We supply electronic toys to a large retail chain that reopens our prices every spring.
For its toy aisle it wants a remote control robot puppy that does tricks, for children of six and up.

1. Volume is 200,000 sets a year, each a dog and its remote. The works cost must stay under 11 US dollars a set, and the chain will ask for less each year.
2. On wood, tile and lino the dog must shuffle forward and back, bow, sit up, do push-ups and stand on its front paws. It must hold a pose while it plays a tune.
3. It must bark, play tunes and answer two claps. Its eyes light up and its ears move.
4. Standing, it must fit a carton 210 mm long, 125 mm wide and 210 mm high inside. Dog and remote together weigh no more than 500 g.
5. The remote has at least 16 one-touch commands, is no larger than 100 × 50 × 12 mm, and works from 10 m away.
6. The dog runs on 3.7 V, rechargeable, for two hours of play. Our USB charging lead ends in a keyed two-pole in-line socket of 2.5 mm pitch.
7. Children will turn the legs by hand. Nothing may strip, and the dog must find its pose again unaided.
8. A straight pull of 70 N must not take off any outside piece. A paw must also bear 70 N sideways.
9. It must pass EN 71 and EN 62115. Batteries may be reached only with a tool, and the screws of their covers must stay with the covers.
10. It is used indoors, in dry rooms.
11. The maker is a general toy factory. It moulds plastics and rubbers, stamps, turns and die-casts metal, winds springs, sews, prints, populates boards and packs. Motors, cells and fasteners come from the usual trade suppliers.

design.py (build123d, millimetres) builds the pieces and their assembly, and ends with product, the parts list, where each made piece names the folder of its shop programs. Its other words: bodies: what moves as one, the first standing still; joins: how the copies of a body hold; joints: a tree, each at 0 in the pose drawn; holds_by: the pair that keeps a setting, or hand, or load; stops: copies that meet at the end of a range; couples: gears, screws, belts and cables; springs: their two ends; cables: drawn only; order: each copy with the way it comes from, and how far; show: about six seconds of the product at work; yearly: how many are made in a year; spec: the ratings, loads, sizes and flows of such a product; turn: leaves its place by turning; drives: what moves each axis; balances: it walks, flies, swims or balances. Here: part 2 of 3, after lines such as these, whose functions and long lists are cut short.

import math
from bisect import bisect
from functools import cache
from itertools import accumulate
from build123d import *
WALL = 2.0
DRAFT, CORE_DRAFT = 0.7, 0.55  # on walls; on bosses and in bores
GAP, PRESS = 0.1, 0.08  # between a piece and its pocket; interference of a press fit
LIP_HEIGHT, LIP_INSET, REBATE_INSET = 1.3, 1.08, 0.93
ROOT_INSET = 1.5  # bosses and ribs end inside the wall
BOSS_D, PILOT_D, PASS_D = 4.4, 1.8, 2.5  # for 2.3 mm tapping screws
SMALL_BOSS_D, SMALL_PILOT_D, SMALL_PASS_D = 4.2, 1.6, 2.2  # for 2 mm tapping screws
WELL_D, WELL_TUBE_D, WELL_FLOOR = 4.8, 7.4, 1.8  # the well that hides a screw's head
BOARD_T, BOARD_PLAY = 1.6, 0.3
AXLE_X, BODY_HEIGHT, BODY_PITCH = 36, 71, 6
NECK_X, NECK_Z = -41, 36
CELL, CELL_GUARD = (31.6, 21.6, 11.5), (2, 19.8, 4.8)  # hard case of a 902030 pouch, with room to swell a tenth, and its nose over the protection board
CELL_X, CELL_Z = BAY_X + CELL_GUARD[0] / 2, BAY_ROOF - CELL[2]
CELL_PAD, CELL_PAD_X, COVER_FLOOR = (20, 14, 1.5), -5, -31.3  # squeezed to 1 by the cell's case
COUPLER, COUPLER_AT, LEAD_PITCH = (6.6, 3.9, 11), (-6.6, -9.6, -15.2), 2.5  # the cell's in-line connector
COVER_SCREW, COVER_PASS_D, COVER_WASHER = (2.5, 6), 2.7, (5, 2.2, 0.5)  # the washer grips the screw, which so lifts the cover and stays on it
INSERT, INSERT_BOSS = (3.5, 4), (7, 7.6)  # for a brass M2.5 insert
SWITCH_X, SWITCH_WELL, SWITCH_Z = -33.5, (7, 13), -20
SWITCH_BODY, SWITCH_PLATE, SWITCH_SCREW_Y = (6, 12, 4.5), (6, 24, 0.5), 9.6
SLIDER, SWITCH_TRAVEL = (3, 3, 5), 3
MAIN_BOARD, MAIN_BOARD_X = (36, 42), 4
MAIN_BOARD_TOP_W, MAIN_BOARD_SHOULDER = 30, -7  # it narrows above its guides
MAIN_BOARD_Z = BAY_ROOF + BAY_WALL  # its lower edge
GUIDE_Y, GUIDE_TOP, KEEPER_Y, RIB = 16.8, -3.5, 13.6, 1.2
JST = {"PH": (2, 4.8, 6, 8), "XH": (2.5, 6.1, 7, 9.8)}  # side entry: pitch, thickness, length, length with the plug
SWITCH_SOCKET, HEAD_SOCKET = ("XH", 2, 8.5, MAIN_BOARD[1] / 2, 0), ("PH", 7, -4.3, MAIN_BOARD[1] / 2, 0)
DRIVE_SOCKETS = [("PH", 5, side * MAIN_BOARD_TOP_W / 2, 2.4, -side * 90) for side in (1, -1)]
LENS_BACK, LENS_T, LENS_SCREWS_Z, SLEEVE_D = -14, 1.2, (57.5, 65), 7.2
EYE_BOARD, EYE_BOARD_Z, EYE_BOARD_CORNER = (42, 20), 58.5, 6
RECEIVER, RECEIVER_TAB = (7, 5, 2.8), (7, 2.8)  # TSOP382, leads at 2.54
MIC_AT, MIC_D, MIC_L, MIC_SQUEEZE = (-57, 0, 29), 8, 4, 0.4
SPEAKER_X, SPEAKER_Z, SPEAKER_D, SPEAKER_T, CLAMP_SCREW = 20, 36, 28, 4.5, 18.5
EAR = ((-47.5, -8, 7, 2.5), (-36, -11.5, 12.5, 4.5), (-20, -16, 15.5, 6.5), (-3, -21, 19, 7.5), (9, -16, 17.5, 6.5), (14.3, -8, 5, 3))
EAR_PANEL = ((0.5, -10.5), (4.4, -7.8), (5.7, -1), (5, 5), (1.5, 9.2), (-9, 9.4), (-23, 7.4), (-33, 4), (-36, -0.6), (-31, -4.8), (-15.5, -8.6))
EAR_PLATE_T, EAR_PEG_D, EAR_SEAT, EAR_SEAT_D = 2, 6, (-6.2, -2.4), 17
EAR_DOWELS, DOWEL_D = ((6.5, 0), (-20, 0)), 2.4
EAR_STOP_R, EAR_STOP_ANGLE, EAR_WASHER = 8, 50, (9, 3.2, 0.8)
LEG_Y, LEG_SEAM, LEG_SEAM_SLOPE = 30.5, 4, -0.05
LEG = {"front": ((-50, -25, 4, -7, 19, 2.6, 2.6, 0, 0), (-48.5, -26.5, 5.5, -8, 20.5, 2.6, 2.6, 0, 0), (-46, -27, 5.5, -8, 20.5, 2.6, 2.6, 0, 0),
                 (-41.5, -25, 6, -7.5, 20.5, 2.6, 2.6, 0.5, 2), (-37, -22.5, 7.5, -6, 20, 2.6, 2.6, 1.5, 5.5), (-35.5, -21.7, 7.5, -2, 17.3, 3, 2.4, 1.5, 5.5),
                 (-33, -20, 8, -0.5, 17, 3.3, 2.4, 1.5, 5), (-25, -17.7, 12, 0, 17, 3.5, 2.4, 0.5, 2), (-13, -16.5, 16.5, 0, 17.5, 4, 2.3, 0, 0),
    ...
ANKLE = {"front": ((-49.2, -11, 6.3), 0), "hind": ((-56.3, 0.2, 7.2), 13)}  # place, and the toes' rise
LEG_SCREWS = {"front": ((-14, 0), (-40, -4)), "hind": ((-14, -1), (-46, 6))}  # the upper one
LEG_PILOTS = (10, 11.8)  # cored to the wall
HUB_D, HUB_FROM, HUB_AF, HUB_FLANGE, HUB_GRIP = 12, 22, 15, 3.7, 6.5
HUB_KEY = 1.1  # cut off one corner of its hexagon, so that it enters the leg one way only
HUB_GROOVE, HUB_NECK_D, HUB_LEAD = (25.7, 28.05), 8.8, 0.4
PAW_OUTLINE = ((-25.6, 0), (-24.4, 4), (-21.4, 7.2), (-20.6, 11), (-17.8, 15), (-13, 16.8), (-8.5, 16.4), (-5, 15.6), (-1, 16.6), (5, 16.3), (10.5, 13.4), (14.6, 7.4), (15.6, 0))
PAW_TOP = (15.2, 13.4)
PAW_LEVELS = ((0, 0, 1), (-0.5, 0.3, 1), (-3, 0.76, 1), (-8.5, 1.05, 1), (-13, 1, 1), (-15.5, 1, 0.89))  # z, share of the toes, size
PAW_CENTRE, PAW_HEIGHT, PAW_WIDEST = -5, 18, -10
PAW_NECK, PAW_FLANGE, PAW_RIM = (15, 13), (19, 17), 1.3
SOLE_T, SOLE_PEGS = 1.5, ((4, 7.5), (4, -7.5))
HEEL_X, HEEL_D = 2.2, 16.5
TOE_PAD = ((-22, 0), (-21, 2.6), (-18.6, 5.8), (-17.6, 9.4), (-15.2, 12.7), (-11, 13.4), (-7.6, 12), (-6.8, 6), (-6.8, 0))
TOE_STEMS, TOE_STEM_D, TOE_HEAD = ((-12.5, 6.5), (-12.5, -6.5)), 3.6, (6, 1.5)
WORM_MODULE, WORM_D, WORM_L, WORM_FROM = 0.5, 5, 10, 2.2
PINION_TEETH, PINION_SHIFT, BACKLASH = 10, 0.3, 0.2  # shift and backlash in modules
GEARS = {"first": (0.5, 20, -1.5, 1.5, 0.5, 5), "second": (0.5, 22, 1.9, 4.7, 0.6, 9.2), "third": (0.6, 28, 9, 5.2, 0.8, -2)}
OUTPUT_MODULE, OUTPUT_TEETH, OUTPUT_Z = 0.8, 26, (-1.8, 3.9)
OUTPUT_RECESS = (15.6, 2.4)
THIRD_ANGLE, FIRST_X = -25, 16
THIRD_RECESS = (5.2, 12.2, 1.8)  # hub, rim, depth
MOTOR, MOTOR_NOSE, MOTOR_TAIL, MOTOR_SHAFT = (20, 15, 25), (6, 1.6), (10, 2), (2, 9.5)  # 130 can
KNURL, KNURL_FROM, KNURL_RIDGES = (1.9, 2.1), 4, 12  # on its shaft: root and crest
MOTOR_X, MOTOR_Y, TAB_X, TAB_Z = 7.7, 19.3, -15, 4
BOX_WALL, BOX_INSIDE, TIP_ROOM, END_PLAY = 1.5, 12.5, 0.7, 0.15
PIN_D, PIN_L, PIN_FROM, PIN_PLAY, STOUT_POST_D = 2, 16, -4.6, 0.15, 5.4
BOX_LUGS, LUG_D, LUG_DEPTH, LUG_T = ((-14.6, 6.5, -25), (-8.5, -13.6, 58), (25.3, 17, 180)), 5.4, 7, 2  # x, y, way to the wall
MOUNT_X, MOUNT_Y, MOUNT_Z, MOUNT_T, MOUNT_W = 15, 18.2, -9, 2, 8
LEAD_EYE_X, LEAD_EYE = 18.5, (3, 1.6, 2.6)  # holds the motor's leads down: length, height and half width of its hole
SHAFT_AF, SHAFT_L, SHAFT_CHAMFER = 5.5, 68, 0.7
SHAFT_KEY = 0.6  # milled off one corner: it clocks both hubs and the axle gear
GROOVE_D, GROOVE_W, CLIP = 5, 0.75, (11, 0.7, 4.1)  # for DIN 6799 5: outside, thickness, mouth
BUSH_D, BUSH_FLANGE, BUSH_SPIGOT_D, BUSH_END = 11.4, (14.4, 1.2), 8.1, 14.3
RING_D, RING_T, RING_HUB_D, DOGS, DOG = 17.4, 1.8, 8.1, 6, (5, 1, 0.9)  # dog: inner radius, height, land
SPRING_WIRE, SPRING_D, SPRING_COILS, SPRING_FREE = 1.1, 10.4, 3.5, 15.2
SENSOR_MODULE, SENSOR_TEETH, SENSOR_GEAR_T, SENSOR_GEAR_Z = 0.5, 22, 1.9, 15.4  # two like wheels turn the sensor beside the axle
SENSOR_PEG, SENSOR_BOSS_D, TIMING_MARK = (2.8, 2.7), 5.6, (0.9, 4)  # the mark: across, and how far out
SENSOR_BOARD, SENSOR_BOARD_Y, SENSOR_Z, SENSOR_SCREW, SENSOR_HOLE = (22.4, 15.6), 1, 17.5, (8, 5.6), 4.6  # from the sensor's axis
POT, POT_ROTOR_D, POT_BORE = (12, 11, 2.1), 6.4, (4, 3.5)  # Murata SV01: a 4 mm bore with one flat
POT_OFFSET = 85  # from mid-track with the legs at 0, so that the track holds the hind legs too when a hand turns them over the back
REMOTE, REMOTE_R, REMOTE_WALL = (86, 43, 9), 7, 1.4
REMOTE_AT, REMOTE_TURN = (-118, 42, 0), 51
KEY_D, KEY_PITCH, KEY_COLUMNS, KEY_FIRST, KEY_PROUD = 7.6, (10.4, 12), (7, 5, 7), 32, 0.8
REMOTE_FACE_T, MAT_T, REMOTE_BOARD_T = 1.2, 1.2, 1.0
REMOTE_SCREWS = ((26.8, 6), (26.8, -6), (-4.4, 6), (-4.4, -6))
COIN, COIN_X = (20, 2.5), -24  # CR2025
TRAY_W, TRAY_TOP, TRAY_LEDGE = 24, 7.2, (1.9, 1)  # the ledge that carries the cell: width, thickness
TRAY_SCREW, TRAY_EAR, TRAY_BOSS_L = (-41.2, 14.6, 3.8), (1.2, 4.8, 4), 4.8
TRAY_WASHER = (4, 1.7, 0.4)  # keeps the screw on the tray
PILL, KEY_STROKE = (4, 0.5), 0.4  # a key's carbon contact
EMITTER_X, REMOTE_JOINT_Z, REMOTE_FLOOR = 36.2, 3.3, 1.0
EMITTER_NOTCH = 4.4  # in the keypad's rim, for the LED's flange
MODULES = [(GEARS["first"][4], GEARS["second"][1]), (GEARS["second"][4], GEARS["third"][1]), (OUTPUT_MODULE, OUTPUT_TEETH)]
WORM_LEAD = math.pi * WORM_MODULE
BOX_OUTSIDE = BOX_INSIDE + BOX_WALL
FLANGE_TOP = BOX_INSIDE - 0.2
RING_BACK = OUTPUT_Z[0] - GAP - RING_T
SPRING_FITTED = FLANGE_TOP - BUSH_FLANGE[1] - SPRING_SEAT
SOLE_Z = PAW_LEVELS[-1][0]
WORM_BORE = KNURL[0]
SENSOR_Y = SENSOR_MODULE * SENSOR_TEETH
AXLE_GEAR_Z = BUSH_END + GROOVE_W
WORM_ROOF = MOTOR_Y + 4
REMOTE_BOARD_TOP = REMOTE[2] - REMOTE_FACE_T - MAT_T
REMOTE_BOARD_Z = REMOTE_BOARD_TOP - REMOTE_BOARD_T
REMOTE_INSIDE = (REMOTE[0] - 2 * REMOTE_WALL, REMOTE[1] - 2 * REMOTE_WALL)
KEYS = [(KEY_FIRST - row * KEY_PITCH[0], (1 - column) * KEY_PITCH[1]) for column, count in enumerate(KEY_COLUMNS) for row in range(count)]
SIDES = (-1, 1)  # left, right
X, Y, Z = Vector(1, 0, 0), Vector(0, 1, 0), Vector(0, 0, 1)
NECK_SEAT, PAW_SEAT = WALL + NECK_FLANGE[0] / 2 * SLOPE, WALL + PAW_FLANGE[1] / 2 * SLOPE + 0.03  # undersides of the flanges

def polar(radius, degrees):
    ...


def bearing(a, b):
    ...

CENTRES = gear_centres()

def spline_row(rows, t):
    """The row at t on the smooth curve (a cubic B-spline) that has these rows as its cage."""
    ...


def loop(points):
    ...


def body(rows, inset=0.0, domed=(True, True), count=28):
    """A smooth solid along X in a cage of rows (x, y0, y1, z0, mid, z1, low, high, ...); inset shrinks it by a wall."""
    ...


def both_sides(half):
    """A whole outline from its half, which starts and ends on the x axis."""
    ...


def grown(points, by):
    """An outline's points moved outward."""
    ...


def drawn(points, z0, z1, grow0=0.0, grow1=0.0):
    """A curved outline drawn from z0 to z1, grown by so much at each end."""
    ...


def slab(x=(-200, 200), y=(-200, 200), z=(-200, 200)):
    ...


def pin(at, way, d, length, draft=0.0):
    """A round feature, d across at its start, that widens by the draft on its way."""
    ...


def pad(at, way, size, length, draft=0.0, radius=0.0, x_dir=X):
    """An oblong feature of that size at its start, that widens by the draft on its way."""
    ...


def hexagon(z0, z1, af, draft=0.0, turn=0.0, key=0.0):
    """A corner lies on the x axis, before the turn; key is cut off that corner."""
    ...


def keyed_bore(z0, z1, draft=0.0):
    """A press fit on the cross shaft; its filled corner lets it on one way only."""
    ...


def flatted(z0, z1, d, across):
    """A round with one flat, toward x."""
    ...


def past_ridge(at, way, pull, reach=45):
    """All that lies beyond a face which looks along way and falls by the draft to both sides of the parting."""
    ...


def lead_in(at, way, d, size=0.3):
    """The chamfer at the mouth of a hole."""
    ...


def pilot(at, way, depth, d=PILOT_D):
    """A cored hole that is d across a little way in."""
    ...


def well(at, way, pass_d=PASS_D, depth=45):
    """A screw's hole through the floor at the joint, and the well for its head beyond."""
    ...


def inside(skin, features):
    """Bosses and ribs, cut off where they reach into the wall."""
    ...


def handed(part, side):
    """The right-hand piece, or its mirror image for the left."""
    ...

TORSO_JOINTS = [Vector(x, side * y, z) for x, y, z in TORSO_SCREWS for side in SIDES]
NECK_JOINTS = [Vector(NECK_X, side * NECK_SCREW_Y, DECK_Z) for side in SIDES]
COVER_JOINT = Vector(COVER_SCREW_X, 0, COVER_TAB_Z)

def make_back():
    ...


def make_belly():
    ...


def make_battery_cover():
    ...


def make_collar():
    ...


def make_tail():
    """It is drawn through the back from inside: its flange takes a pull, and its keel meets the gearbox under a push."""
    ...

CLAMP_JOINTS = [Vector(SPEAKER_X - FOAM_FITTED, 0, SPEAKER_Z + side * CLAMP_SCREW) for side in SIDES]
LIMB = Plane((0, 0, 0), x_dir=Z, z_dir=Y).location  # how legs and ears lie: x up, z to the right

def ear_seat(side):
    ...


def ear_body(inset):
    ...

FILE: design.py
def ear_room():
    return body([(x + 9 * (k == 0), y0, y1, -depth - 1.4 * (k == 0), 0, depth + 1.4 * (k == 0), 2.6, 2.6) for k, (x, y0, y1, depth) in enumerate(EAR) if k != 1], WALL + 0.2, count=32)


@cache
def ear_shell():
    with BuildPart() as shell:
        add(ear_body(0) & slab(z=(0, 20)))
        add(ear_room(), mode=Mode.SUBTRACT)
        add(inside(ear_body(ROOT_INSET), [pin((x, y, 0), Z, DOWEL_D + 2.2, 9, DRAFT) for x, y in (*EAR_DOWELS, (0, 0))]))
        add([cut for x, y in EAR_DOWELS for cut in pilot((x, y, 0), Z, 3, DOWEL_D + GAP)], mode=Mode.SUBTRACT)
        add(pilot((0, 0, 0), Z, 5.3), mode=Mode.SUBTRACT)
        add(drawn(EAR_PANEL, 0.5, 10, GAP, GAP + 0.15) - ear_body(1), mode=Mode.SUBTRACT)
    return shell.part


@cache
def ear_plate():
    peg_end = EAR_SEAT[0] - 0.3
    with BuildPart() as plate:
        add(body([(x, y0, y1, -EAR_PLATE_T, 0, EAR_PLATE_T, 3.5, 3.5) for x, y0, y1, _ in EAR], count=48) & slab(z=(-20, 0)))
        add(pin(Z * peg_end, Z, EAR_PEG_D - 0.1, -peg_end - 1, CORE_DRAFT))
        add([pin((x, y, 2.5), -Z, DOWEL_D, 3) for x, y in EAR_DOWELS])
        # The sector that meets the flanks of the head's notch
        flanks = [polar(EAR_STOP_R, turn * EAR_STOP_ANGLE / 2 - 90 - BODY_PITCH) for turn in (-1, 0, 1)]
        with BuildSketch(Plane.XY.offset(-1)):
            with BuildLine():
                ThreePointArc(flanks)
                Polyline(flanks[-1], (0, 0), flanks[0])
            make_face()
        extrude(amount=-EAR_SEAT[0] - 1.3, dir=-Z, taper=CORE_DRAFT)
        add(pin(Z * 0.01, -Z, PASS_D, 8, CORE_DRAFT), mode=Mode.SUBTRACT)
    return plate.part


@cache
def ear_panel():
    with BuildPart() as panel:
        add(drawn(EAR_PANEL, 0.5, 10) & ear_body(-0.15))
        add(ear_body(0.97), mode=Mode.SUBTRACT)
    return panel.part


def make_left_ear_shell():
    return handed(ear_shell(), -1)


def make_right_ear_shell():
    return handed(ear_shell(), 1)


def make_left_ear_plate():
    return handed(ear_plate(), -1)


def make_right_ear_plate():
    return handed(ear_plate(), 1)


def make_left_ear_panel():
    return handed(ear_panel(), -1)


def make_right_ear_panel():
    return handed(ear_panel(), 1)


# ---------------------------------------------------------------- Legs and paws
LEG_PARTING = Plane((0, 0, LEG_SEAM), x_dir=(1, 0, LEG_SEAM_SLOPE), z_dir=(-LEG_SEAM_SLOPE, 0, 1))
HUB_TOP = WALL + 0.05 + HUB_FLANGE
HUB_TURN = {"front": 90 - BODY_PITCH, "hind": 270 - BODY_PITCH}  # the keys point to the waist


def ankle(pair, side=1):
    """Where the paw sits in its leg."""
    (x, y, z), rise = ANKLE[pair]
    return Pos(x, y, side * z) * Rot(Z=rise) * Plane((0, 0, 0), x_dir=Y, z_dir=X).location


def leg_joints(pair):
    return [Vector(x, y, LEG_SEAM + LEG_SEAM_SLOPE * x) for x, y in LEG_SCREWS[pair]]


def from_parting(z0, z1):
    return LEG_PARTING.location * slab(z=(z0, z1))


@cache
def leg(pair, inset):
    rows = [(x, y0, y1, z0, LEG_SEAM + LEG_SEAM_SLOPE * x, z1, *rest) for x, y0, y1, z0, z1, *rest in LEG[pair]]
    with BuildPart() as skin:
        add(body(rows, inset, (False, True), 44))
        add(ankle(pair) * past_ridge(Z * inset, -Z, Y), mode=Mode.SUBTRACT)
    return skin.part.solid()


def leg_lip(pair, inset, height):
    return leg(pair, inset) & LEG_PARTING.location * slab(x=(ANKLE[pair][0][0] + 7 - height, 30), z=(-0.4, height))


def ankle_hole(pair):
    return ankle(pair) * pad(-Z * 2, Z, [v + 2 * GAP for v in PAW_NECK], WALL + 2.6, radius=2)


@cache
def inner_leg(pair):
    with BuildPart() as shell:
        add(leg(pair, 0) & from_parting(-30, 0))
        add(leg_lip(pair, LIP_INSET, LIP_HEIGHT))
        add(leg(pair, WALL), mode=Mode.SUBTRACT)
        # The hub's socket, a tight taper with a lead-in, and the screws' wells
        add(hexagon(HUB_TOP - 0.2, ROOT_INSET, HUB_AF + 3, DRAFT, HUB_TURN[pair]))
        add(inside(leg(pair, ROOT_INSET), [pin(at, -Z, WELL_TUBE_D, 16, DRAFT) for at in leg_joints(pair)]))
        socket = [hexagon(z, HUB_TOP, HUB_AF - PRESS / 2, draft, HUB_TURN[pair], HUB_KEY - GAP) for z, draft in ((HUB_TOP - HUB_FLANGE, CORE_DRAFT), (HUB_TOP - 0.8, 30))]
        add([*socket, pin(-Z, Z, HUB_D + 2 * GAP, 4), ankle_hole(pair)], mode=Mode.SUBTRACT)
        add([cut for at in leg_joints(pair) for cut in well(at, -Z, depth=16)], mode=Mode.SUBTRACT)
    return shell.part


@cache
def outer_leg(pair):
    with BuildPart() as shell:
        add(leg(pair, 0) & from_parting(0, 30))
        add(leg(pair, WALL), mode=Mode.SUBTRACT)
        add(leg_lip(pair, REBATE_INSET, LIP_HEIGHT + 0.2), mode=Mode.SUBTRACT)
        # The tube that keeps the hub in its socket, and the screws' bosses
        tube = pin(Z * HUB_TOP, Z, HUB_D, 16, 1) - pin(Z * HUB_TOP, Z, HUB_D - 2 * RIB, 16, -1)
        add(inside(leg(pair, ROOT_INSET), [tube, *(pin(at, Z, BOSS_D, 18, CORE_DRAFT) for at in leg_joints(pair))]))
        add([ankle_hole(pair), *(cut for at, depth in zip(leg_joints(pair), LEG_PILOTS) for cut in pilot(at, Z, depth))], mode=Mode.SUBTRACT)
    return shell.part


def make_front_left_outer_leg():
    return handed(outer_leg("front"), -1)


def make_front_right_outer_leg():
    return handed(outer_leg("front"), 1)


def make_hind_left_outer_leg():
    return handed(outer_leg("hind"), -1)


def make_hind_right_outer_leg():
    return handed(outer_leg("hind"), 1)


def make_front_left_inner_leg():
    return handed(inner_leg("front"), -1)


def make_front_right_inner_leg():
    return handed(inner_leg("front"), 1)


def make_hind_left_inner_leg():
    return handed(inner_leg("hind"), -1)


def make_hind_right_inner_leg():
    return handed(inner_leg("hind"), 1)


def make_leg_hub():
    """Its journal runs in the torso's seam, a fork of the back holds its groove, and its hexagon drives the leg."""
    end, floor = HUB_FROM - LEG_Y, SHAFT_L / 2 - LEG_Y
    with BuildPart() as hub:
        add(hexagon(HUB_TOP - HUB_FLANGE, HUB_TOP, HUB_AF, CORE_DRAFT, key=HUB_KEY))
        add(pin(Z * (HUB_TOP - HUB_FLANGE), -Z, HUB_D, HUB_TOP - HUB_FLANGE - end, -CORE_DRAFT))
        chamfer(hub.edges().sort_by(Axis.Z)[0], 0.4)
        with BuildSketch(Plane.XZ):
            inner, outer = ([(HUB_NECK_D / 2, y - LEG_Y), (HUB_D / 2 - HUB_LEAD, y - LEG_Y), (HUB_D / 2, y - LEG_Y + way * HUB_LEAD)] for y, way in zip(HUB_GROOVE, SIDES))
            Polygon(*inner, *outer[::-1], align=None)
        revolve(axis=Axis.Z, mode=Mode.SUBTRACT)
        add([keyed_bore(floor - HUB_GRIP, floor), keyed_bore(floor - HUB_GRIP, end, 1)], mode=Mode.SUBTRACT)
        add(lead_in(Z * end, Z, SHAFT_AF, 0.7), mode=Mode.SUBTRACT)
    return hub.part


def paw_ring(toes, size):
    """The paw's outline between the oval of the ankle (toes 0) and that of the toes (toes 1)."""
    points = []
    for x, y in both_sides(PAW_OUTLINE):
        shrink = (abs(x / PAW_TOP[0]) ** 2.6 + abs(y / PAW_TOP[1]) ** 2.6) ** (-1 / 2.6)
        share = shrink + toes * (1 - shrink)
        points.append((PAW_CENTRE + (x * share - PAW_CENTRE) * size, y * share * size))
    return points


def paw_body(levels):
    rows = [spline_row(levels, (len(levels) - 3) * k / 12) for k in range(13)]
    return Solid.make_loft([loop([(x, y, z) for x, y in paw_ring(toes, size)]) for z, toes, size in rows])


def paw_room():
    rim = PAW_LEVELS[-1][2] - PAW_RIM / PAW_TOP[1]
    return paw_body([(-WALL, 0, rim - 0.03), (-3, 0.45, rim), (-5.5, 0.9, rim), (-9, 0.98, rim), (SOLE_Z - 0.5, 1, rim)])


def make_paw():
    with BuildPart() as paw:
        add(paw_body(PAW_LEVELS))
        add(pad(-Z, Z, PAW_NECK, PAW_SEAT + 1.5, radius=2))
        add(pad(Z * PAW_SEAT, Z, PAW_FLANGE, 1.6, radius=3))
        toe_rib = pad((PAW_OUTLINE[3][0], 0, SOLE_Z + SOLE_T), Z, (12, RIB), -SOLE_Z, CORE_DRAFT)
        add([paw_room() - toe_rib, pad(Z * PAW_SEAT, -Z, [v - 3.4 for v in PAW_NECK], 6, DRAFT, 0.6)], mode=Mode.SUBTRACT)
        # Posts for the sole
        posts = [Vector(x, y, SOLE_Z + SOLE_T) for x, y in SOLE_PEGS]
        add([pin(at, Z, DOWEL_D + 2, -at.Z - 1, CORE_DRAFT) for at in posts])
        add([cut for at in posts for cut in pilot(at, Z, 9, DOWEL_D + GAP)], mode=Mode.SUBTRACT)
    return paw.part


def make_sole():
    rise = PAW_HEIGHT + SOLE_Z
    radius = (HEEL_D ** 2 / 4 + rise ** 2) / (2 * rise)
    with BuildPart() as sole:
        add(drawn(paw_ring(1, PAW_LEVELS[-1][2] - PAW_RIM / PAW_TOP[1]), SOLE_Z, SOLE_Z + SOLE_T, -GAP, -GAP - 0.05))
        # The heel slides on this dome
        add(Pos(HEEL_X, 0, radius - PAW_HEIGHT) * Solid.make_sphere(radius).rotate(Axis.X, 90).rotate(Axis.Y, -90) & slab(z=(-20, SOLE_Z)))
        add(pin((HEEL_X, 0, SOLE_Z + SOLE_T), -Z, HEEL_D * 0.55, rise - 0.4, -35), mode=Mode.SUBTRACT)
        add([pin((x, y, SOLE_Z + SOLE_T + 3.5), -Z, DOWEL_D, 4) for x, y in SOLE_PEGS])
        add([pin((x, y, SOLE_Z - 1), Z, TOE_STEM_D, 4) for x, y in TOE_STEMS], mode=Mode.SUBTRACT)
    return sole.part


def make_toe_pad():
    """Soft, so that the toe grips where the heel slides. It is moulded on the sole, and keyed through it by two heads."""
    rise = PAW_HEIGHT + SOLE_Z
    levels = ((0, 0), (0.4, -0.05), (0.7, -0.3), (0.9, -0.7), (1, -1.3))
    with BuildPart() as toe:
        add(Solid.make_loft([loop([p + Z * (SOLE_Z - rise * share) for p in grown(both_sides(TOE_PAD), by)]) for share, by in levels]))
        for x, y in TOE_STEMS:
            add(pin((x, y, SOLE_Z - 0.5), Z, TOE_STEM_D, SOLE_T + 0.5))
            add(pin((x, y, SOLE_Z + SOLE_T), Z, *TOE_HEAD, -10))
    return toe.part


# ---------------------------------------------------------------- Gearbox
SENSOR_JOINTS = [Vector(side * SENSOR_SCREW[0], SENSOR_Y + SENSOR_SCREW[1], SENSOR_Z) for side in SIDES]


def teeth(module, count, shift, addendum=1.0):
    """An involute wheel's outline, with a tooth on the x axis."""
    pressure = math.radians(20)
    pitch = module * count / 2
    base, tip, root = pitch * math.cos(pressure), pitch + module * (addendum + shift), pitch - module * (1.25 - shift)
    involute = lambda angle: math.tan(angle) - angle
    thick = module * (math.pi / 2 + 2 * shift * math.tan(pressure) - BACKLASH / 2)
    half = lambda r: math.degrees(thick / (2 * pitch) + involute(pressure) - involute(math.acos(min(base / r, 1))))
    start = max(base, root + 0.3 * module)
    flank = (start, (start + tip) / 2, tip)
    with BuildSketch() as outline:
        with BuildLine():
            for k in range(count):
                at, step = 360 * k / count, 360 / count
                foot = half(start) + 8 * module / root
                Line(polar(root, at - foot), polar(start, at - half(start)))
                ThreePointArc([polar(r, at - half(r)) for r in flank])
                Line(polar(tip, at - half(tip)), polar(tip, at + half(tip)))
                ThreePointArc([polar(r, at + half(r)) for r in flank[::-1]])
                Line(polar(start, at + half(start)), polar(root, at + foot))
                Line(polar(root, at + foot), polar(root, at + step - foot))
        make_face()
    return outline.sketch.face()


def stepped_gear(name):
    module, count, z0, z1, pinion_module, z2 = GEARS[name]
    with BuildPart() as gear:
        # The worm's wheel has thinner teeth, which gives the worm's lead room
        wheel = teeth(module, count, -0.05) if name == "first" else teeth(module, count, -PINION_SHIFT)
        extrude(Pos(Z=z0) * wheel, amount=z1 - z0, dir=Z)
        extrude(Pos(Z=z1) * teeth(pinion_module, PINION_TEETH, PINION_SHIFT, 0.95), amount=z2 - z1, dir=Z)
        way = Z * math.copysign(1, z2 - z0)
        add([pin(Z * z0, way, PIN_D + PIN_PLAY, 12), lead_in(Z * z0, way, PIN_D + PIN_PLAY, 0.2)], mode=Mode.SUBTRACT)
    return gear.part


def make_first_gear():
    return stepped_gear("first")


def make_second_gear():
    return stepped_gear("second")


def make_third_gear():
    (hub, rim, depth), face = THIRD_RECESS, Z * GEARS["third"][2]
    with BuildPart() as gear:
        add(stepped_gear("third"))
        add(pin(face, -Z, rim, depth, -2) - pin(face, -Z, hub, depth + 1, 2), mode=Mode.SUBTRACT)
    return gear.part


def dogs(z, reach):
    """The clutch's teeth, with flanks at 45 degrees, standing on z."""
    inner, height, land = DOG
    with BuildPart() as ridges:
        for k in range(DOGS):
            way = polar(1, 360 * k / DOGS)
            with BuildSketch(Plane(way * (inner - reach) + Z * z, x_dir=Z.cross(way), z_dir=way)):
                Polygon((-land / 2 - height - 0.3, -0.3), (land / 2 + height + 0.3, -0.3), (land / 2 - reach, height + reach), (reach - land / 2, height + reach), align=None)
        extrude(amount=RING_D / 2 - 0.5 - inner + 2 * reach)
    return ridges.part.solids()


def make_output_gear():
    """Under overload it rides up the ring's dogs, sliding along the ring's round hub against the spring."""
    z0, z1 = OUTPUT_Z
    with BuildPart() as gear:
        extrude(Pos(Z=z0) * teeth(OUTPUT_MODULE, OUTPUT_TEETH, -PINION_SHIFT), amount=z1 - z0, dir=Z)
        add(pin(Z * z1, -Z, *OUTPUT_RECESS, -2), mode=Mode.SUBTRACT)
        add([pin(Z * z0, Z, RING_HUB_D + 0.2, 8), lead_in(Z * z0, Z, RING_HUB_D + 0.2), *dogs(z0 - GAP, 0.15)], mode=Mode.SUBTRACT)
    return gear.part


def make_clutch_ring():
    """It is pressed on the shaft's hexagon and backed by a bush, so it has no play and never has to slide."""
    with BuildPart() as ring:
        add(pin(Z * RING_BACK, Z, RING_D, RING_T))
        add(pin(Z * RING_BACK, Z, RING_HUB_D, -2 * RING_BACK - 0.4))
        chamfer(ring.edges().sort_by(Axis.Z)[-1], 0.3)
        add(dogs(RING_BACK + RING_T, 0))
        add([hexagon(-9, 9, SHAFT_AF - PRESS), lead_in(Z * RING_BACK, Z, SHAFT_AF, 0.6)], mode=Mode.SUBTRACT)
    return ring.part


def make_clutch_spring():
    with BuildPart() as spring:
        with BuildSketch():
            Circle(SPRING_D / 2)
            Circle(SPRING_D / 2 - SPRING_WIRE, mode=Mode.SUBTRACT)
        extrude(amount=SPRING_FITTED)
    return spring.part


def make_shaft_bush():
    flange_d, flange_t = BUSH_FLANGE
    with BuildPart() as bush:
        add(pin(Z * FLANGE_TOP, -Z, flange_d, flange_t))
        add(pin(Z * FLANGE_TOP, Z, BUSH_D, BUSH_END - FLANGE_TOP))
        add(pin(Z * (FLANGE_TOP - flange_t), -Z, BUSH_SPIGOT_D, FLANGE_TOP - flange_t + RING_BACK, -DRAFT))
        chamfer(bush.edges().sort_by(Axis.Z)[-1], 0.3)
        add([hexagon(0, 20, SHAFT_AF - PRESS / 2), lead_in(-Z * RING_BACK, Z, SHAFT_AF, 0.5)], mode=Mode.SUBTRACT)
    return bush.part


def make_cross_shaft():
    corner = SHAFT_AF / math.sqrt(3)
    with BuildPart() as shaft:
        with BuildSketch(Plane.XZ):
            Polygon((0, 0), (corner + 0.1, 0), (corner + 0.1, SHAFT_L / 2 - SHAFT_CHAMFER - 0.1), (corner - SHAFT_CHAMFER, SHAFT_L / 2), (0, SHAFT_L / 2), align=None)
            with Locations((GROOVE_D / 2, BUSH_END)):
                Rectangle(2, GROOVE_W, align=Align.MIN, mode=Mode.SUBTRACT)
            mirror(about=Plane.XZ)
        revolve(axis=Axis.Z)
        add(hexagon(-SHAFT_L, SHAFT_L, SHAFT_AF, key=SHAFT_KEY), mode=Mode.INTERSECT)
    return shaft.part


def sensor_wheel(z, turn):
    """Its timing mark lies at that turn; with the legs at 0, the marks of the two wheels face each other."""
    with BuildPart() as wheel:
        extrude(Pos(Z=z) * teeth(SENSOR_MODULE, SENSOR_TEETH, 0), amount=SENSOR_GEAR_T, dir=Z)
        add(pin(polar(TIMING_MARK[1], turn) + Z * (z + SENSOR_GEAR_T), -Z, TIMING_MARK[0], 0.4), mode=Mode.SUBTRACT)
    return wheel.part


def make_axle_gear():
    """It sits after the clutch, so that slipping loses no zero."""
    with BuildPart() as gear:
        add(sensor_wheel(AXLE_GEAR_Z, 90))
        add([keyed_bore(AXLE_GEAR_Z, SENSOR_Z), lead_in(Z * AXLE_GEAR_Z, Z, SHAFT_AF, 0.5)], mode=Mode.SUBTRACT)
    return gear.part


def make_sensor_gear():
    """Its peg runs in the lid, and its flatted stub turns the potentiometer, which so bears none of the axle's load."""
    with BuildPart() as gear:
        add(sensor_wheel(SENSOR_GEAR_Z, 0))
        add(pin(Z * SENSOR_GEAR_Z, -Z, *SENSOR_PEG))
        add(flatted(SENSOR_GEAR_Z + SENSOR_GEAR_T, SENSOR_Z + BOARD_T + POT[2] + 0.3, *POT_BORE).rotate(Axis.Z, -POT_OFFSET))
        chamfer(gear.edges().group_by(Axis.Z)[0] + gear.edges().group_by(Axis.Z)[-1], 0.3)
    return gear.part


def make_worm():
    """Right-handed, one start; z runs from the motor's face, and the groove starts over the x axis, one lead beyond WORM_FROM."""
    tip, root = WORM_D / 2 + WORM_MODULE, WORM_D / 2 - 1.2 * WORM_MODULE
    half = lambda r: WORM_LEAD / 4 + 0.02 + (r - WORM_D / 2) * math.tan(math.radians(20))
    with BuildPart() as groove:
        with BuildSketch(Plane.XZ):
            Polygon((root, -half(root)), (tip + 0.1, -half(tip + 0.1)), (tip + 0.1, half(tip + 0.1)), (root, half(root)), align=None)
        sweep(path=Wire([Edge.make_helix(WORM_LEAD, WORM_LEAD, WORM_D / 2)]), is_frenet=True)
    with BuildPart() as worm:
        add(pin(Z * WORM_FROM, Z, 2 * tip, WORM_L).rotate(Axis.Z, 45))
        for turn in range(1, math.ceil(WORM_L / WORM_LEAD) + 1):
            add(Pos(Z=WORM_FROM + turn * WORM_LEAD) * groove.part, mode=Mode.SUBTRACT)
        add([pin(Z * WORM_FROM, Z, WORM_BORE, MOTOR_SHAFT[1] - WORM_FROM), lead_in(Z * WORM_FROM, Z, WORM_BORE)], mode=Mode.SUBTRACT)
    return worm.part


def chambers(grow, way):
    """The gears' and the motor's room on one side of the parting, grown by a wall."""
    depth, rooms = BOX_INSIDE + grow, [(Vector(), OUTPUT_MODULE * (OUTPUT_TEETH / 2 + 1 - PINION_SHIFT))]
    rooms += [(CENTRES[name], module * (count / 2 + 1)) for name, (module, count, *_) in GEARS.items()]
    box = lambda x, y, deep: pad((sum(x) / 2, sum(y) / 2, 0), way, (x[1] - x[0] + 2 * grow, y[1] - y[0] + 2 * grow), deep, -DRAFT, 0.4 + grow)
    saddle = MOTOR_X + GAP + BOX_WALL
    return [*(pin(at, way, 2 * (tip + TIP_ROOM + grow), depth, -DRAFT) for at, tip in rooms),
            box((-6, FIRST_X), (0, MOTOR_Y - 6.5), depth),
            box((saddle, MOTOR_X + WORM_FROM + WORM_L + 1), (CENTRES["first"].Y - 3, WORM_ROOF), depth),
            box((MOTOR_X - MOTOR[2] - 0.15, MOTOR_X + 0.15), (MOTOR_Y - MOTOR[1] / 2 - 0.15, MOTOR_Y + MOTOR[1] / 2 + 0.15), MOTOR[0] / 2 + 0.05 + grow)]


def tab_window():
    return slab(x=(TAB_X - 2, TAB_X + 2), y=(MOTOR_Y, MOTOR_Y + 12), z=(-TAB_Z - 1.5, TAB_Z + 1.5))


def lead_eye(way, grow=0.0):
    """Half of the hole that case and lid close round the motor's leads, on the worm's roof."""
    length, height, reach = LEAD_EYE
    return pad((LEAD_EYE_X, WORM_ROOF + BOX_WALL + height / 2, 0), way, (length + 2 * (not grow), height + 2 * grow), reach + grow, -DRAFT)

def gearbox_half(side):
    """What case (-1) and lid (1) share."""
    way, lug_depth = Z * side, LUG_T if side > 0 else LUG_DEPTH
    with BuildPart() as half:
        add(chambers(BOX_WALL, way))
        add([pad(Vector(x, y) + polar(1.5, turn), way, (LUG_D + 3, LUG_D), lug_depth, -DRAFT, LUG_D / 2 - 0.1, polar(1, turn)) for x, y, turn in BOX_LUGS])
        # The forked foot that is screwed to the belly
        add(pad(Vector(MOUNT_X, MOUNT_Z + MOUNT_T / 2) + way * (MOUNT_Y + 3), -way, (MOUNT_W, MOUNT_T - 0.06), MOUNT_Y + 3 - BOX_INSIDE - 0.5, CORE_DRAFT))
        add(pad(Vector(MOUNT_X, MOUNT_Z + MOUNT_T / 2) + way * (MOUNT_Y - PASS_D / 2), way, (PASS_D, 4), 6, DRAFT), mode=Mode.SUBTRACT)
        add(lead_eye(way, RIB))
        add([*chambers(0, way), lead_eye(way)], mode=Mode.SUBTRACT)
        # Posts that hold the gear pins and set the gears' end play
        pin_end = PIN_FROM + PIN_L + 0.2 if side > 0 else PIN_FROM - 0.2
        for name, (_, _, z0, _, _, z2) in GEARS.items():
            face = max(z0, z2) + END_PLAY if side > 0 else min(z0, z2) - END_PLAY
            post_d = STOUT_POST_D if (name, side) == ("third", -1) else SMALL_BOSS_D
            add(pin(CENTRES[name] + Z * face, way, post_d, BOX_INSIDE + 0.5 - side * face, DRAFT))
            add([pin(CENTRES[name] + Z * face, way, PIN_D + 0.04, abs(pin_end - face)), lead_in(CENTRES[name] + Z * face, way, PIN_D, 0.2)], mode=Mode.SUBTRACT)
            if side < 0:
                add(pin(CENTRES[name] + Z * (pin_end - BOX_WALL), way, PIN_D, BOX_INSIDE, CORE_DRAFT), mode=Mode.SUBTRACT)
        # The bush's bearing, the motor's saddles and its terminals' window
        add([pin(way * BOX_INSIDE, way, BUSH_D + 0.2, 3), lead_in(way * BOX_INSIDE, way, BUSH_D + 0.2), tab_window()], mode=Mode.SUBTRACT)
        add([pin((MOTOR_X, MOTOR_Y, 0), X, MOTOR_NOSE[0] + 0.06, 3), pin((MOTOR_X - MOTOR[2], MOTOR_Y, 0), -X, MOTOR_TAIL[0] + 0.06, 3)], mode=Mode.SUBTRACT)
    return half.part


def make_gearbox_case():
    with BuildPart() as case:
        add(gearbox_half(-1))
        add([cut for x, y, _ in BOX_LUGS for cut in pilot((x, y, 0), -Z, LUG_DEPTH + 1)], mode=Mode.SUBTRACT)
    return case.part


def make_gearbox_lid():
    seat = Vector(0, SENSOR_Y, SENSOR_GEAR_Z - END_PLAY)
    with BuildPart() as lid:
        add(gearbox_half(1))
        # The sensor board's posts, and the sensor gear's bearing
        add([pin(at, -Z, SMALL_BOSS_D, SENSOR_Z - MOTOR[0] / 2 - 1, DRAFT) - chambers(0, Z) for at in SENSOR_JOINTS])
        add([cut for at in SENSOR_JOINTS for cut in pilot(at, -Z, SENSOR_Z - BOX_INSIDE - GAP, SMALL_PILOT_D)], mode=Mode.SUBTRACT)
        add(pin(seat, -Z, SENSOR_BOSS_D, seat.Z - BOX_OUTSIDE + 0.5, DRAFT))
        add([pin(seat, -Z, SENSOR_PEG[0] + PIN_PLAY, seat.Z - BOX_INSIDE), lead_in(seat, -Z, SENSOR_PEG[0] + PIN_PLAY)], mode=Mode.SUBTRACT)
        add([pin((x, y, 0), Z, PASS_D, LUG_T + 1) for x, y, _ in BOX_LUGS], mode=Mode.SUBTRACT)
    return lid.part


# ---------------------------------------------------------------- Boards
def board_outline(size, corner):
    """An oblong with its two upper corners cut off."""
    x, y = size[0] / 2, size[1] / 2
    return [(-x, -y), (x, -y), (x, y - corner), (x - corner, y), (corner - x, y), (-x, y - corner)]


def board(outline, holes=(), thickness=BOARD_T):
    with BuildPart() as plate:
        with BuildSketch():
            Polygon(*outline, align=None)
            for x, y, d in holes:
                with Locations((x, y)):
                    Circle(d / 2, mode=Mode.SUBTRACT)
        extrude(amount=thickness)
    return plate.part


MAIN_EDGE = [(MAIN_BOARD[0] / 2, -MAIN_BOARD[1] / 2), (MAIN_BOARD[0] / 2, MAIN_BOARD_SHOULDER),
             (MAIN_BOARD_TOP_W / 2, MAIN_BOARD_SHOULDER + (MAIN_BOARD[0] - MAIN_BOARD_TOP_W) / 2), (MAIN_BOARD_TOP_W / 2, MAIN_BOARD[1] / 2)]
MAIN_OUTLINE = [*MAIN_EDGE, *[(-x, y) for x, y in MAIN_EDGE[::-1]]]
EYE_TOP = EYE_BOARD[1] / 2 + RECEIVER_TAB[1]
EYE_OUTLINE = board_outline(EYE_BOARD, EYE_BOARD_CORNER)
EYE_OUTLINE[4:4] = [(side * (RECEIVER_TAB[0] / 2 + low * 2 * RECEIVER_TAB[1]), EYE_TOP - low * RECEIVER_TAB[1]) for side, low in ((1, 1), (1, 0), (-1, 0), (-1, 1))]
EYE_HOLES = [(0, z - EYE_BOARD_Z, SMALL_PASS_D) for z in LENS_SCREWS_Z]
EYE_PADS = {"head": [(-19 + 2 * k, -8) for k in range(5)], "microphone": [(15, -8), (17, -8)]}
SENSOR_OUTLINE = [(x, y + SENSOR_BOARD_Y) for x, y in board_outline(SENSOR_BOARD, 1)]
SENSOR_HOLES = [(0, 0, SENSOR_HOLE), *((side * SENSOR_SCREW[0], SENSOR_SCREW[1], SMALL_PASS_D) for side in SIDES)]
REMOTE_BOARD = (EMITTER_X, REMOTE_INSIDE[1] / 2 - 1.5)
REMOTE_OUTLINE = [(-REMOTE_BOARD[0], -REMOTE_BOARD[1]), (REMOTE_BOARD[0], -REMOTE_BOARD[1]), REMOTE_BOARD, (-REMOTE_BOARD[0], REMOTE_BOARD[1])]
REMOTE_HOLES = [(x, y, SMALL_BOSS_D + 0.3) for x, y in REMOTE_SCREWS]


def make_main_board():
    return board(MAIN_OUTLINE)


def make_eye_board():
    return board(EYE_OUTLINE, EYE_HOLES)


def make_sensor_board():
    return board(SENSOR_OUTLINE, SENSOR_HOLES)


def make_remote_board():
    return board(REMOTE_OUTLINE, REMOTE_HOLES, REMOTE_BOARD_T)


# ---------------------------------------------------------------- Remote
REMOTE_JOINTS = [Vector(x, y, REMOTE_JOINT_Z) for x, y in REMOTE_SCREWS]
COIN_Z = REMOTE_BOARD_Z - COIN[1]
TRAY_Z = (COIN_Z - TRAY_LEDGE[1], REMOTE_BOARD_Z - GAP)
EMITTER_Z = REMOTE_BOARD_Z - 0.25
TRAY_JOINT = Vector(TRAY_SCREW) + X * (TRAY_EAR[0] + TRAY_WASHER[2])
PILL_Z = REMOTE_BOARD_TOP + KEY_STROKE


def remote_room():
    return pad(Z * REMOTE[2], -Z, REMOTE_INSIDE, REMOTE[2] - REMOTE_WALL, -DRAFT, REMOTE_R - REMOTE_WALL)


def tray_slot():
    """With the pocket for the tray's ear, and the pilot for its screw."""
    slot = slab(x=(-80, -REMOTE_INSIDE[0] / 2 + 1), y=(-TRAY_W / 2 - 0.2, TRAY_W / 2 + 0.2), z=(TRAY_Z[0] - GAP, TRAY_TOP + GAP))
    pocket = pad(TRAY_JOINT, -X, [v + 0.4 for v in TRAY_EAR[1:]], 40, CORE_DRAFT, x_dir=Y)
    return slot.fuse(pocket, *pilot(TRAY_JOINT, X, TRAY_BOSS_L + 0.2, SMALL_PILOT_D))


def emitter_hole():
    return pin((REMOTE_INSIDE[0] / 2 - 1, 0, EMITTER_Z), X, 3.2, 30)


def remote_wells():
    return [pin(at - Z * REMOTE_FLOOR, -Z, 4.2, 4, CORE_DRAFT) for at in REMOTE_JOINTS]


def make_remote_case():
    with BuildPart() as case:
        add(pad(Z * REMOTE[2], -Z, REMOTE[:2], REMOTE[2], -DRAFT, REMOTE_R))
        fillet(case.edges().group_by(Axis.Z)[0], 1.2)
        add(remote_room(), mode=Mode.SUBTRACT)
        # Screw wells, the boss for the tray's screw, and ribs under the board and the tray
        add([pin(at, -Z, 6.6, at.Z - 1, DRAFT) for at in REMOTE_JOINTS])
        add(pad((TRAY_JOINT.X + TRAY_BOSS_L / 2, TRAY_JOINT.Y, REMOTE_BOARD_Z), -Z, (TRAY_BOSS_L, SMALL_BOSS_D), REMOTE_BOARD_Z - 1, DRAFT))
        ribs = [(x, side * (REMOTE_INSIDE[1] / 2 - 1.6)) for x in (-33, -10, 11, 32) for side in SIDES]
        add([pad((x, y, REMOTE_BOARD_Z), -Z, (RIB, 4), REMOTE_BOARD_Z - 1, DRAFT) for x, y in ribs])
        add([pad((COIN_X + end * 9, side * (TRAY_W / 2 - 0.8), TRAY_Z[0]), -Z, (8, RIB), TRAY_Z[0] - 1, DRAFT) for end in SIDES for side in SIDES])
        add([tray_slot(), emitter_hole(), *remote_wells()], mode=Mode.SUBTRACT)
        add([pin(at, -Z, SMALL_PASS_D, 3) for at in REMOTE_JOINTS], mode=Mode.SUBTRACT)
    return case.part


def make_remote_face():
    underside = REMOTE[2] - REMOTE_FACE_T
    with BuildPart() as plate:
        with BuildSketch(Plane.XY.offset(underside)):
            RectangleRounded(REMOTE_INSIDE[0] - 2 * GAP, REMOTE_INSIDE[1] - 2 * GAP, REMOTE_R - REMOTE_WALL - GAP)
            with Locations(KEYS):
                Circle(KEY_D / 2 + 0.2, mode=Mode.SUBTRACT)
        extrude(amount=REMOTE_FACE_T)
        add([pin(at, Z, SMALL_BOSS_D - 0.2, underside - at.Z, DRAFT) for at in REMOTE_JOINTS])
        add([cut for at in REMOTE_JOINTS for cut in pilot(at, Z, underside - at.Z, SMALL_PILOT_D)], mode=Mode.SUBTRACT)
    return plate.part


def make_keypad():
    """Each key hangs in a thin web, and is moulded on a carbon pill that bridges its two pads."""
    with BuildPart() as keypad:
        with BuildSketch(Plane.XY.offset(REMOTE_BOARD_TOP)):
            with Locations((0.8, 0)):
                RectangleRounded(74, 2 * REMOTE_BOARD[1], 3)
            with Locations(REMOTE_SCREWS):
                Circle(SMALL_BOSS_D / 2 + 0.1, mode=Mode.SUBTRACT)
            with Locations((EMITTER_X - GAP, 0)):
                Rectangle(EMITTER_NOTCH, EMITTER_NOTCH, align=(Align.MIN, Align.CENTER), mode=Mode.SUBTRACT)
        extrude(amount=MAT_T)
        add([pin((x, y, REMOTE_BOARD_TOP), Z, KEY_D + 1.4, MAT_T - 0.55) for x, y in KEYS], mode=Mode.SUBTRACT)
        add([pin((x, y, PILL_Z), Z, *PILL) for x, y in KEYS], mode=Mode.SUBTRACT)
        add([pin((x, y, REMOTE_BOARD_TOP + MAT_T), Z, KEY_D, REMOTE_FACE_T + KEY_PROUD, -2) for x, y in KEYS])
        fillet(keypad.edges().group_by(Axis.Z)[-1], 0.4)
    return keypad.part


def make_cell_tray():
    """The cell lies on a ledge; the slit in front lets the retainer's dimple by."""
    front, rear = COIN_X + COIN[0] / 2 + 2, -REMOTE[0] / 2
    with BuildPart() as tray:
        with BuildSketch(Plane.XY.offset(TRAY_Z[0])):
            with Locations(((front + rear) / 2, 0)):
                RectangleRounded(front - rear, TRAY_W, 0.8)
            with Locations((COIN_X, 0)):
                Circle(COIN[0] / 2 + GAP - TRAY_LEDGE[0], mode=Mode.SUBTRACT)
                Rectangle(COIN[0], 7, align=(Align.MIN, Align.CENTER), mode=Mode.SUBTRACT)
        extrude(amount=TRAY_Z[1] - TRAY_Z[0])
        add([pin((COIN_X, 0, COIN_Z), Z, COIN[0] + 2 * GAP, COIN[1]), lead_in((COIN_X, 0, TRAY_Z[1]), -Z, COIN[0] + 2 * GAP)], mode=Mode.SUBTRACT)
        # The end wall that closes the slot, and the ear that carries the locking screw
        with BuildSketch(Plane.XY.offset(TRAY_Z[1])):
            with Locations((rear + 1, 0)):
                SlotOverall(TRAY_W - 0.2, 1.8, rotation=90)
        extrude(amount=TRAY_TOP - TRAY_Z[1])
        with BuildSketch(Plane(TRAY_SCREW, x_dir=Y, z_dir=X)):
            Rectangle(*TRAY_EAR[1:])
            Rectangle(TRAY_EAR[1], 2 * (TRAY_SCREW[2] - TRAY_Z[0]), align=(Align.MAX, Align.CENTER))
            Circle(SMALL_PASS_D / 2, mode=Mode.SUBTRACT)
        extrude(amount=TRAY_EAR[0])
    return tray.part


# ---------------------------------------------------------------- Bought parts
def tapping_screw(d, length):
    with BuildPart() as screw:
        with BuildSketch(Plane.XZ):
            Polygon((0, -length), (0.1 * d, -length), (d / 2, 0.8 * d - length), (d / 2, 0), (0.95 * d, 0), (0.95 * d, 0.48 * d), (0.64 * d, 0.83 * d), (0, 0.83 * d), align=None)
        revolve(axis=Axis.Z)
        with Locations((0, 0, 0.83 * d)):
            Box(d, 0.22 * d, 0.8 * d, mode=Mode.SUBTRACT)
            Box(0.22 * d, d, 0.8 * d, mode=Mode.SUBTRACT)
    return screw.part


def machine_screw(d, length):
    with BuildPart() as screw:
        with BuildSketch(Plane.XZ):
            Polygon((0, -length), (0.38 * d, -length), (d / 2, 0.12 * d - length), (d / 2, 0), (d, 0), (d, 0.45 * d), (0.6 * d, 0.84 * d), (0, 0.84 * d), align=None)
        revolve(axis=Axis.Z)
        with Locations((0, 0, 0.84 * d)):
            Box(d, 0.22 * d, 0.8 * d, mode=Mode.SUBTRACT)
            Box(0.22 * d, d, 0.8 * d, mode=Mode.SUBTRACT)
    return screw.part


def make_insert():
    with BuildPart() as insert:
        add(pin((0, 0, 0), -Z, *INSERT))
        add(pin((0, 0, 0), -Z, COVER_SCREW[0], INSERT[1]), mode=Mode.SUBTRACT)
    return insert.part


def make_key_contact():
    with BuildPart() as pill:
        add(pin((0, 0, 0), Z, *PILL))
    return pill.part


def ring_of(outside, bore, thickness):
    with BuildPart() as ring:
        add(pin((0, 0, 0), Z, outside, thickness))
        add(pin((0, 0, 0), Z, bore, thickness), mode=Mode.SUBTRACT)
    return ring.part


def make_e_clip():
    with BuildPart() as clip:
        add(ring_of(CLIP[0], GROOVE_D, CLIP[1]))
        add(slab(x=(0, CLIP[0]), y=(-CLIP[2] / 2, CLIP[2] / 2)), mode=Mode.SUBTRACT)
    return clip.part


def make_gear_pin():
    with BuildPart() as dowel:
        add(pin((0, 0, 0), Z, PIN_D, PIN_L))
        chamfer(dowel.edges().filter_by(GeomType.CIRCLE), 0.2)
    return dowel.part


def make_motor():
    across, flats, length = MOTOR
    with BuildPart() as motor:
        with BuildSketch():
            Circle(across / 2)
            Rectangle(across, flats, mode=Mode.INTERSECT)
        extrude(amount=-length)
        add([pin((0, 0, 0), Z, *MOTOR_NOSE), pin(-Z * length, -Z, *MOTOR_TAIL)])
        add([pad((side * TAB_Z, flats / 2, TAB_X - MOTOR_X), Y, (1.8, 0.4), 1.8) for side in SIDES])
        add(pin(Z * MOTOR_NOSE[1], -Z, MOTOR_SHAFT[0] + 0.05, length), mode=Mode.SUBTRACT)
        add(pin(-Z * 3, -Z, 13.2, 14), mode=Mode.SUBTRACT)
    return motor.part


def make_armature():
    with BuildPart() as armature:
        add(pin(Z * KNURL_FROM, -Z, MOTOR_SHAFT[0], KNURL_FROM + MOTOR[2] - 2))
        with BuildSketch(Plane.XY.offset(KNURL_FROM)):
            Polygon(*(polar(KNURL[k % 2] / 2, 180 * k / KNURL_RIDGES) for k in range(2 * KNURL_RIDGES)), align=None)
        extrude(amount=MOTOR_SHAFT[1] - KNURL_FROM)
        add(pin(-Z * 3.1, -Z, 12.6, 13.8))
    return armature.part


def make_potentiometer():
    with BuildPart() as pot:
        add(pad((0, 0, 0), Z, POT[:2], POT[2], radius=1))
        add([pin((0, 0, 0), Z, POT_ROTOR_D + GAP, POT[2]), pin(Z * 0.6, Z, POT_ROTOR_D + 2, 0.9)], mode=Mode.SUBTRACT)
    return pot.part


def make_potentiometer_rotor():
    with BuildPart() as rotor:
        add([pin(Z * 0.1, Z, POT_ROTOR_D, POT[2] - 0.1), pin(Z * 0.75, Z, POT_ROTOR_D + 1.8, 0.6)])
        add(flatted(0, POT[2], *(v + 0.02 for v in POT_BORE)), mode=Mode.SUBTRACT)
    return rotor.part


def make_switch():
    with BuildPart() as switch:
        add([pad((0, 0, 0), Z, SWITCH_PLATE[:2], SWITCH_PLATE[2]), pad((0, 0, 0), Z, SWITCH_BODY[:2], SWITCH_BODY[2] + SWITCH_PLATE[2])])
        add([pad((-SWITCH_BODY[0] / 2, y, 3.5), -X, (1.4, 0.4), 2, x_dir=Y) for y in (-3.5, 0, 3.5)])
        add([pin((0, side * SWITCH_SCREW_Y, 0), Z, SMALL_PASS_D, 1) for side in SIDES], mode=Mode.SUBTRACT)
        add(pad((0, 0, 0), Z, (SLIDER[0] + GAP, SLIDER[1] + SWITCH_TRAVEL), 1), mode=Mode.SUBTRACT)
        add(pad(Z * 0.5, Z, (SLIDER[0] + 1.4, SLIDER[1] + SWITCH_TRAVEL + 3), 2.6), mode=Mode.SUBTRACT)
    return switch.part


def make_switch_slider():
    with BuildPart() as slider:
        add([pad(Z * 0.6, -Z, SLIDER[:2], SLIDER[2] + 0.6), pad(Z * 0.55, Z, (SLIDER[0] + 1.3, SLIDER[1] + 3), 2.5)])
    return slider.part


def make_cell():
    with BuildPart() as cell:
        Box(*CELL, align=(Align.CENTER, Align.CENTER, Align.MIN))
        fillet(cell.edges().filter_by(Axis.X), 1.5)
        with Locations((-CELL[0] / 2, 0, CELL[2] - 0.3)):
            Box(*CELL_GUARD, align=(Align.MAX, Align.CENTER, Align.MAX))
    return cell.part


def foam_pad(length, width, thickness):
    with BuildPart() as foam:
        Box(length, width, thickness, align=(Align.CENTER, Align.CENTER, Align.MIN))
    return foam.part


def make_coupler_socket():
    """A shroud with a slot for the plug's key; its leads leave at z = 0."""
    wide, thick, length = COUPLER
    with BuildPart() as socket:
        add(pad((0, 0, 0), Z, (wide, thick), length))
        add([pad(Z * 5, Z, (wide - 1.2, thick - 1.2), length), pad((0, thick / 2, 6), Z, (1.2, 2), length)], mode=Mode.SUBTRACT)
    return socket.part


def make_coupler_plug():
    wide, thick, length = COUPLER
    with BuildPart() as plug:
        add([pad(Z * 5, Z, (wide - 1.16, thick - 1.2), length), pad((0, thick / 2 - 0.5, 6.2), Z, (1, 1), length - 1.2)])
    return plug.part


def jst_socket(series, poles):
    """A shrouded side-entry header, its mouth toward z; the key's slot is in the side that faces away from the board."""
    pitch, depth, height, _ = JST[series]
    width = pitch * (poles + 1) - 0.1
    with BuildPart() as socket:
        add(pad((0, 0, 0), Z, (width, depth), height))
        add(pad(Z * 1.4, Z, (width - 1, depth - 1), height), mode=Mode.SUBTRACT)
        add(pad((0, depth / 2, 2.5), Z, (1.2, 2), height), mode=Mode.SUBTRACT)
    return socket.part


def jst_plug(series, poles):
    pitch, depth, _, mated = JST[series]
    with BuildPart() as plug:
        add(pad(Z * 1.4, Z, (pitch * (poles + 1) - 1.06, depth - 1), mated - 1.4))
        add(pad((0, depth / 2 - 0.5, 2.7), Z, (1, 1), mated - 2.7))
    return plug.part


def make_speaker():
    with BuildPart() as speaker:
        with BuildSketch(Plane.XZ):
            r = SPEAKER_D / 2
            Polygon((0, 0), (6.5, 0), (6.5, 1.4), (r - 1, 2), (r, 2), (r, SPEAKER_T), (r - 1.5, SPEAKER_T), (4, 3), (0, 3.6), align=None)
        revolve(axis=Axis.Z)
    return speaker.part


def make_microphone():
    with BuildPart() as microphone:
        add(pin((0, 0, 0), Z, MIC_D + MIC_SQUEEZE, MIC_L))
        chamfer(microphone.edges().filter_by(GeomType.CIRCLE), 0.4)
    return microphone.part


def make_receiver():
    with BuildPart() as receiver:
        Box(*RECEIVER, align=(Align.MIN, Align.CENTER, Align.MAX))
        with Locations((RECEIVER[0] / 2, 0, 0)):
            Sphere(2)
    return receiver.part


def make_emitter():
    with BuildPart() as led:
        add([pad((0, 0, 0), -Z, (3, 0.5), 4), pin((0, 0, 0), Z, 3.8, 1), pin(Z, Z, 3, 2.66)])
        with Locations((0, 0, 3.66)):
            Sphere(1.5)
    return led.part


def make_coin_cell():
    with BuildPart() as cell:
        add(pin((0, 0, 0), Z, *COIN))
    return cell.part


def make_cell_retainer():
    """A bridge under the tray, with a dimple that presses the cell on the board."""
    span, low = TRAY_W / 2 + 0.3, TRAY_Z[0] - 0.1
    with BuildPart() as retainer:
        add(slab(x=(-4, 4), y=(-span - 0.25, span + 0.25), z=(low - 0.25, REMOTE_BOARD_Z)))
        add(slab(x=(-4, 4), y=(-span - 2.5, span + 2.5), z=(REMOTE_BOARD_Z - 0.25, REMOTE_BOARD_Z)))
        add(slab(y=(-span, span), z=(low, 20)), mode=Mode.SUBTRACT)
        add(pin(Z * low, Z, 6, COIN_Z + 0.25 - low, -60))
    return retainer.part


# ---------------------------------------------------------------- Places
PAIRS = {"front": -1, "hind": 1}
BODY = Pos(0, 0, BODY_HEIGHT) * Rot(Y=-BODY_PITCH)
HEAD_AT = BODY * Pos(NECK_X, 0, NECK_Z)
BOXES = [BODY * Pos(end * AXLE_X, 0, 0) * Rot(Z=90 + 90 * end) * Plane.XZ.location for end in PAIRS.values()]
MOTORS = [box * Plane((MOTOR_X, MOTOR_Y, 0), x_dir=-Z, z_dir=X).location for box in BOXES]
LEGS = {(pair, side): Pos(box.position + Y * side * LEG_Y) * LIMB for pair, box in zip(PAIRS, BOXES) for side in SIDES}
PAWS = [place * ankle(pair, side) for (pair, side), place in LEGS.items()]
EARS = {side: HEAD_AT * ear_seat(side) * Rot(Z=BODY_PITCH) for side in SIDES}
MAIN_BOARD_AT = BODY * Plane((MAIN_BOARD_X + BOARD_T, 0, MAIN_BOARD_Z + MAIN_BOARD[1] / 2), x_dir=-Y, z_dir=-X).location
EYE_BOARD_AT = HEAD_AT * Plane((LENS_BACK + BOARD_T, 0, EYE_BOARD_Z), x_dir=-Y, z_dir=-X).location
SPEAKER_CLAMP_AT = HEAD_AT * Plane((CLAMP_JOINTS[0].X, 0, SPEAKER_Z), x_dir=Z, z_dir=-X).location
SWITCH_AT = BODY * Pos(SWITCH_X, 0, SWITCH_Z)
REMOTE_PLACE = Pos(REMOTE_AT) * Rot(Z=REMOTE_TURN)
COUPLER_PLACE = BODY * Plane(COUPLER_AT, x_dir=X, z_dir=Y).location
SENSORS = [box * Pos(0, SENSOR_Y, 0) for box in BOXES]


def socket_place(series, poles, x, y, turn):
    """It lies on the main board, with its mouth at the edge."""
    _, thick, length, _ = JST[series]
    return MAIN_BOARD_AT * Pos(x, y, BOARD_T) * Rot(Z=turn) * Plane((0, -length, thick / 2), x_dir=-X, z_dir=Y).location


SWITCH_SOCKET_AT, HEAD_SOCKET_AT, *DRIVE_SOCKETS_AT = (socket_place(*socket) for socket in (SWITCH_SOCKET, HEAD_SOCKET, *DRIVE_SOCKETS))


def facing(at, way):
    """A place whose z axis points along way."""
    return Plane(Vector(at), z_dir=Vector(way)).location


def point(place, *at):
    return list((place * Pos(*at)).position)


def heading(place, way):
    return list((place * Pos(way)).position - place.position)


def gear_turns():
    """How each gear and the worm stand when the output gear stands at 0."""
    turns, wheel, turn = {}, Vector(), 0
    for name, (_, count) in zip(("third", "second", "first"), MODULES[::-1]):
        line = bearing(wheel, CENTRES[name])
        turn = turns[name] = (line + 180 + 180 / PINION_TEETH + (line - turn) * count / PINION_TEETH) % 360
        wheel = CENTRES[name]
    module, count = GEARS["first"][:2]
    tooth = FIRST_X - math.radians(turn - 90) * module * count / 2 - MOTOR_X
    return {**turns, "worm": (-90 - 360 * (tooth - WORM_FROM) / WORM_LEAD) % 360}


TURNS = gear_turns()

if __name__ == "__main__":
    screw_8, screw_12 = tapping_screw(2.3, 8), tapping_screw(2.3, 12)
    small_screw = {length: tapping_screw(2, length) for length in (4.5, 5, 6, 8)}
    paw, sole, toe_pad, hub = make_paw(), make_sole(), make_toe_pad(), make_leg_hub()
    case, lid, motor, armature, worm = make_gearbox_case(), make_gearbox_lid(), make_motor(), make_armature(), make_worm()
    first, second, third, output = make_first_gear(), make_second_gear(), make_third_gear(), make_output_gear()
    shaft, ring, spring, bush = make_cross_shaft(), make_clutch_ring(), make_clutch_spring(), make_shaft_bush()
    clip, gear_pin, washer = make_e_clip(), make_gear_pin(), ring_of(*EAR_WASHER)
    axle_gear, sensor_gear, pill = make_axle_gear(), make_sensor_gear(), make_key_contact()
    sensor_board, pot, pot_rotor = make_sensor_board(), make_potentiometer(), make_potentiometer_rotor()
    socket, plug = ({n: half(series, n) for series, n, *_ in (SWITCH_SOCKET, DRIVE_SOCKETS[0], HEAD_SOCKET)} for half in (jst_socket, jst_plug))
    ends = (Rot(X=0), Rot(X=180))
    ear_pegs = [EARS[side] * facing(Z * side * (EAR_SEAT[0] - 0.3), -Z * side) for side in SIDES]
    assembly = Compound(children=[
        BODY * make_belly(),  # Belly-1
        BODY * make_back(),  # Back-1
        BODY * make_collar(),  # Collar-1
        BODY * make_tail(),  # Tail-1
        BODY * make_battery_cover(),  # Battery cover-1
        BODY * facing(COVER_JOINT - Z * WELL_FLOOR, -Z) * machine_screw(*COVER_SCREW),  # Cover screw-1
        BODY * Pos(COVER_JOINT) * ring_of(*COVER_WASHER),  # Cover washer-1
        BODY * facing(COVER_JOINT + Z * COVER_WASHER[2], -Z) * make_insert(),  # Cover insert-1
        *[BODY * facing(at - Z * WELL_FLOOR, -Z) * screw_8 for at in TORSO_JOINTS],  # Torso screw
        *[BODY * facing(at - Z * WALL, -Z) * screw_8 for at in NECK_JOINTS],  # Neck screw
        BODY * Pos(CELL_X, 0, CELL_Z) * make_cell(),  # Battery-1
        BODY * Pos(CELL_PAD_X, 0, COVER_FLOOR) * foam_pad(*CELL_PAD),  # Battery pad-1
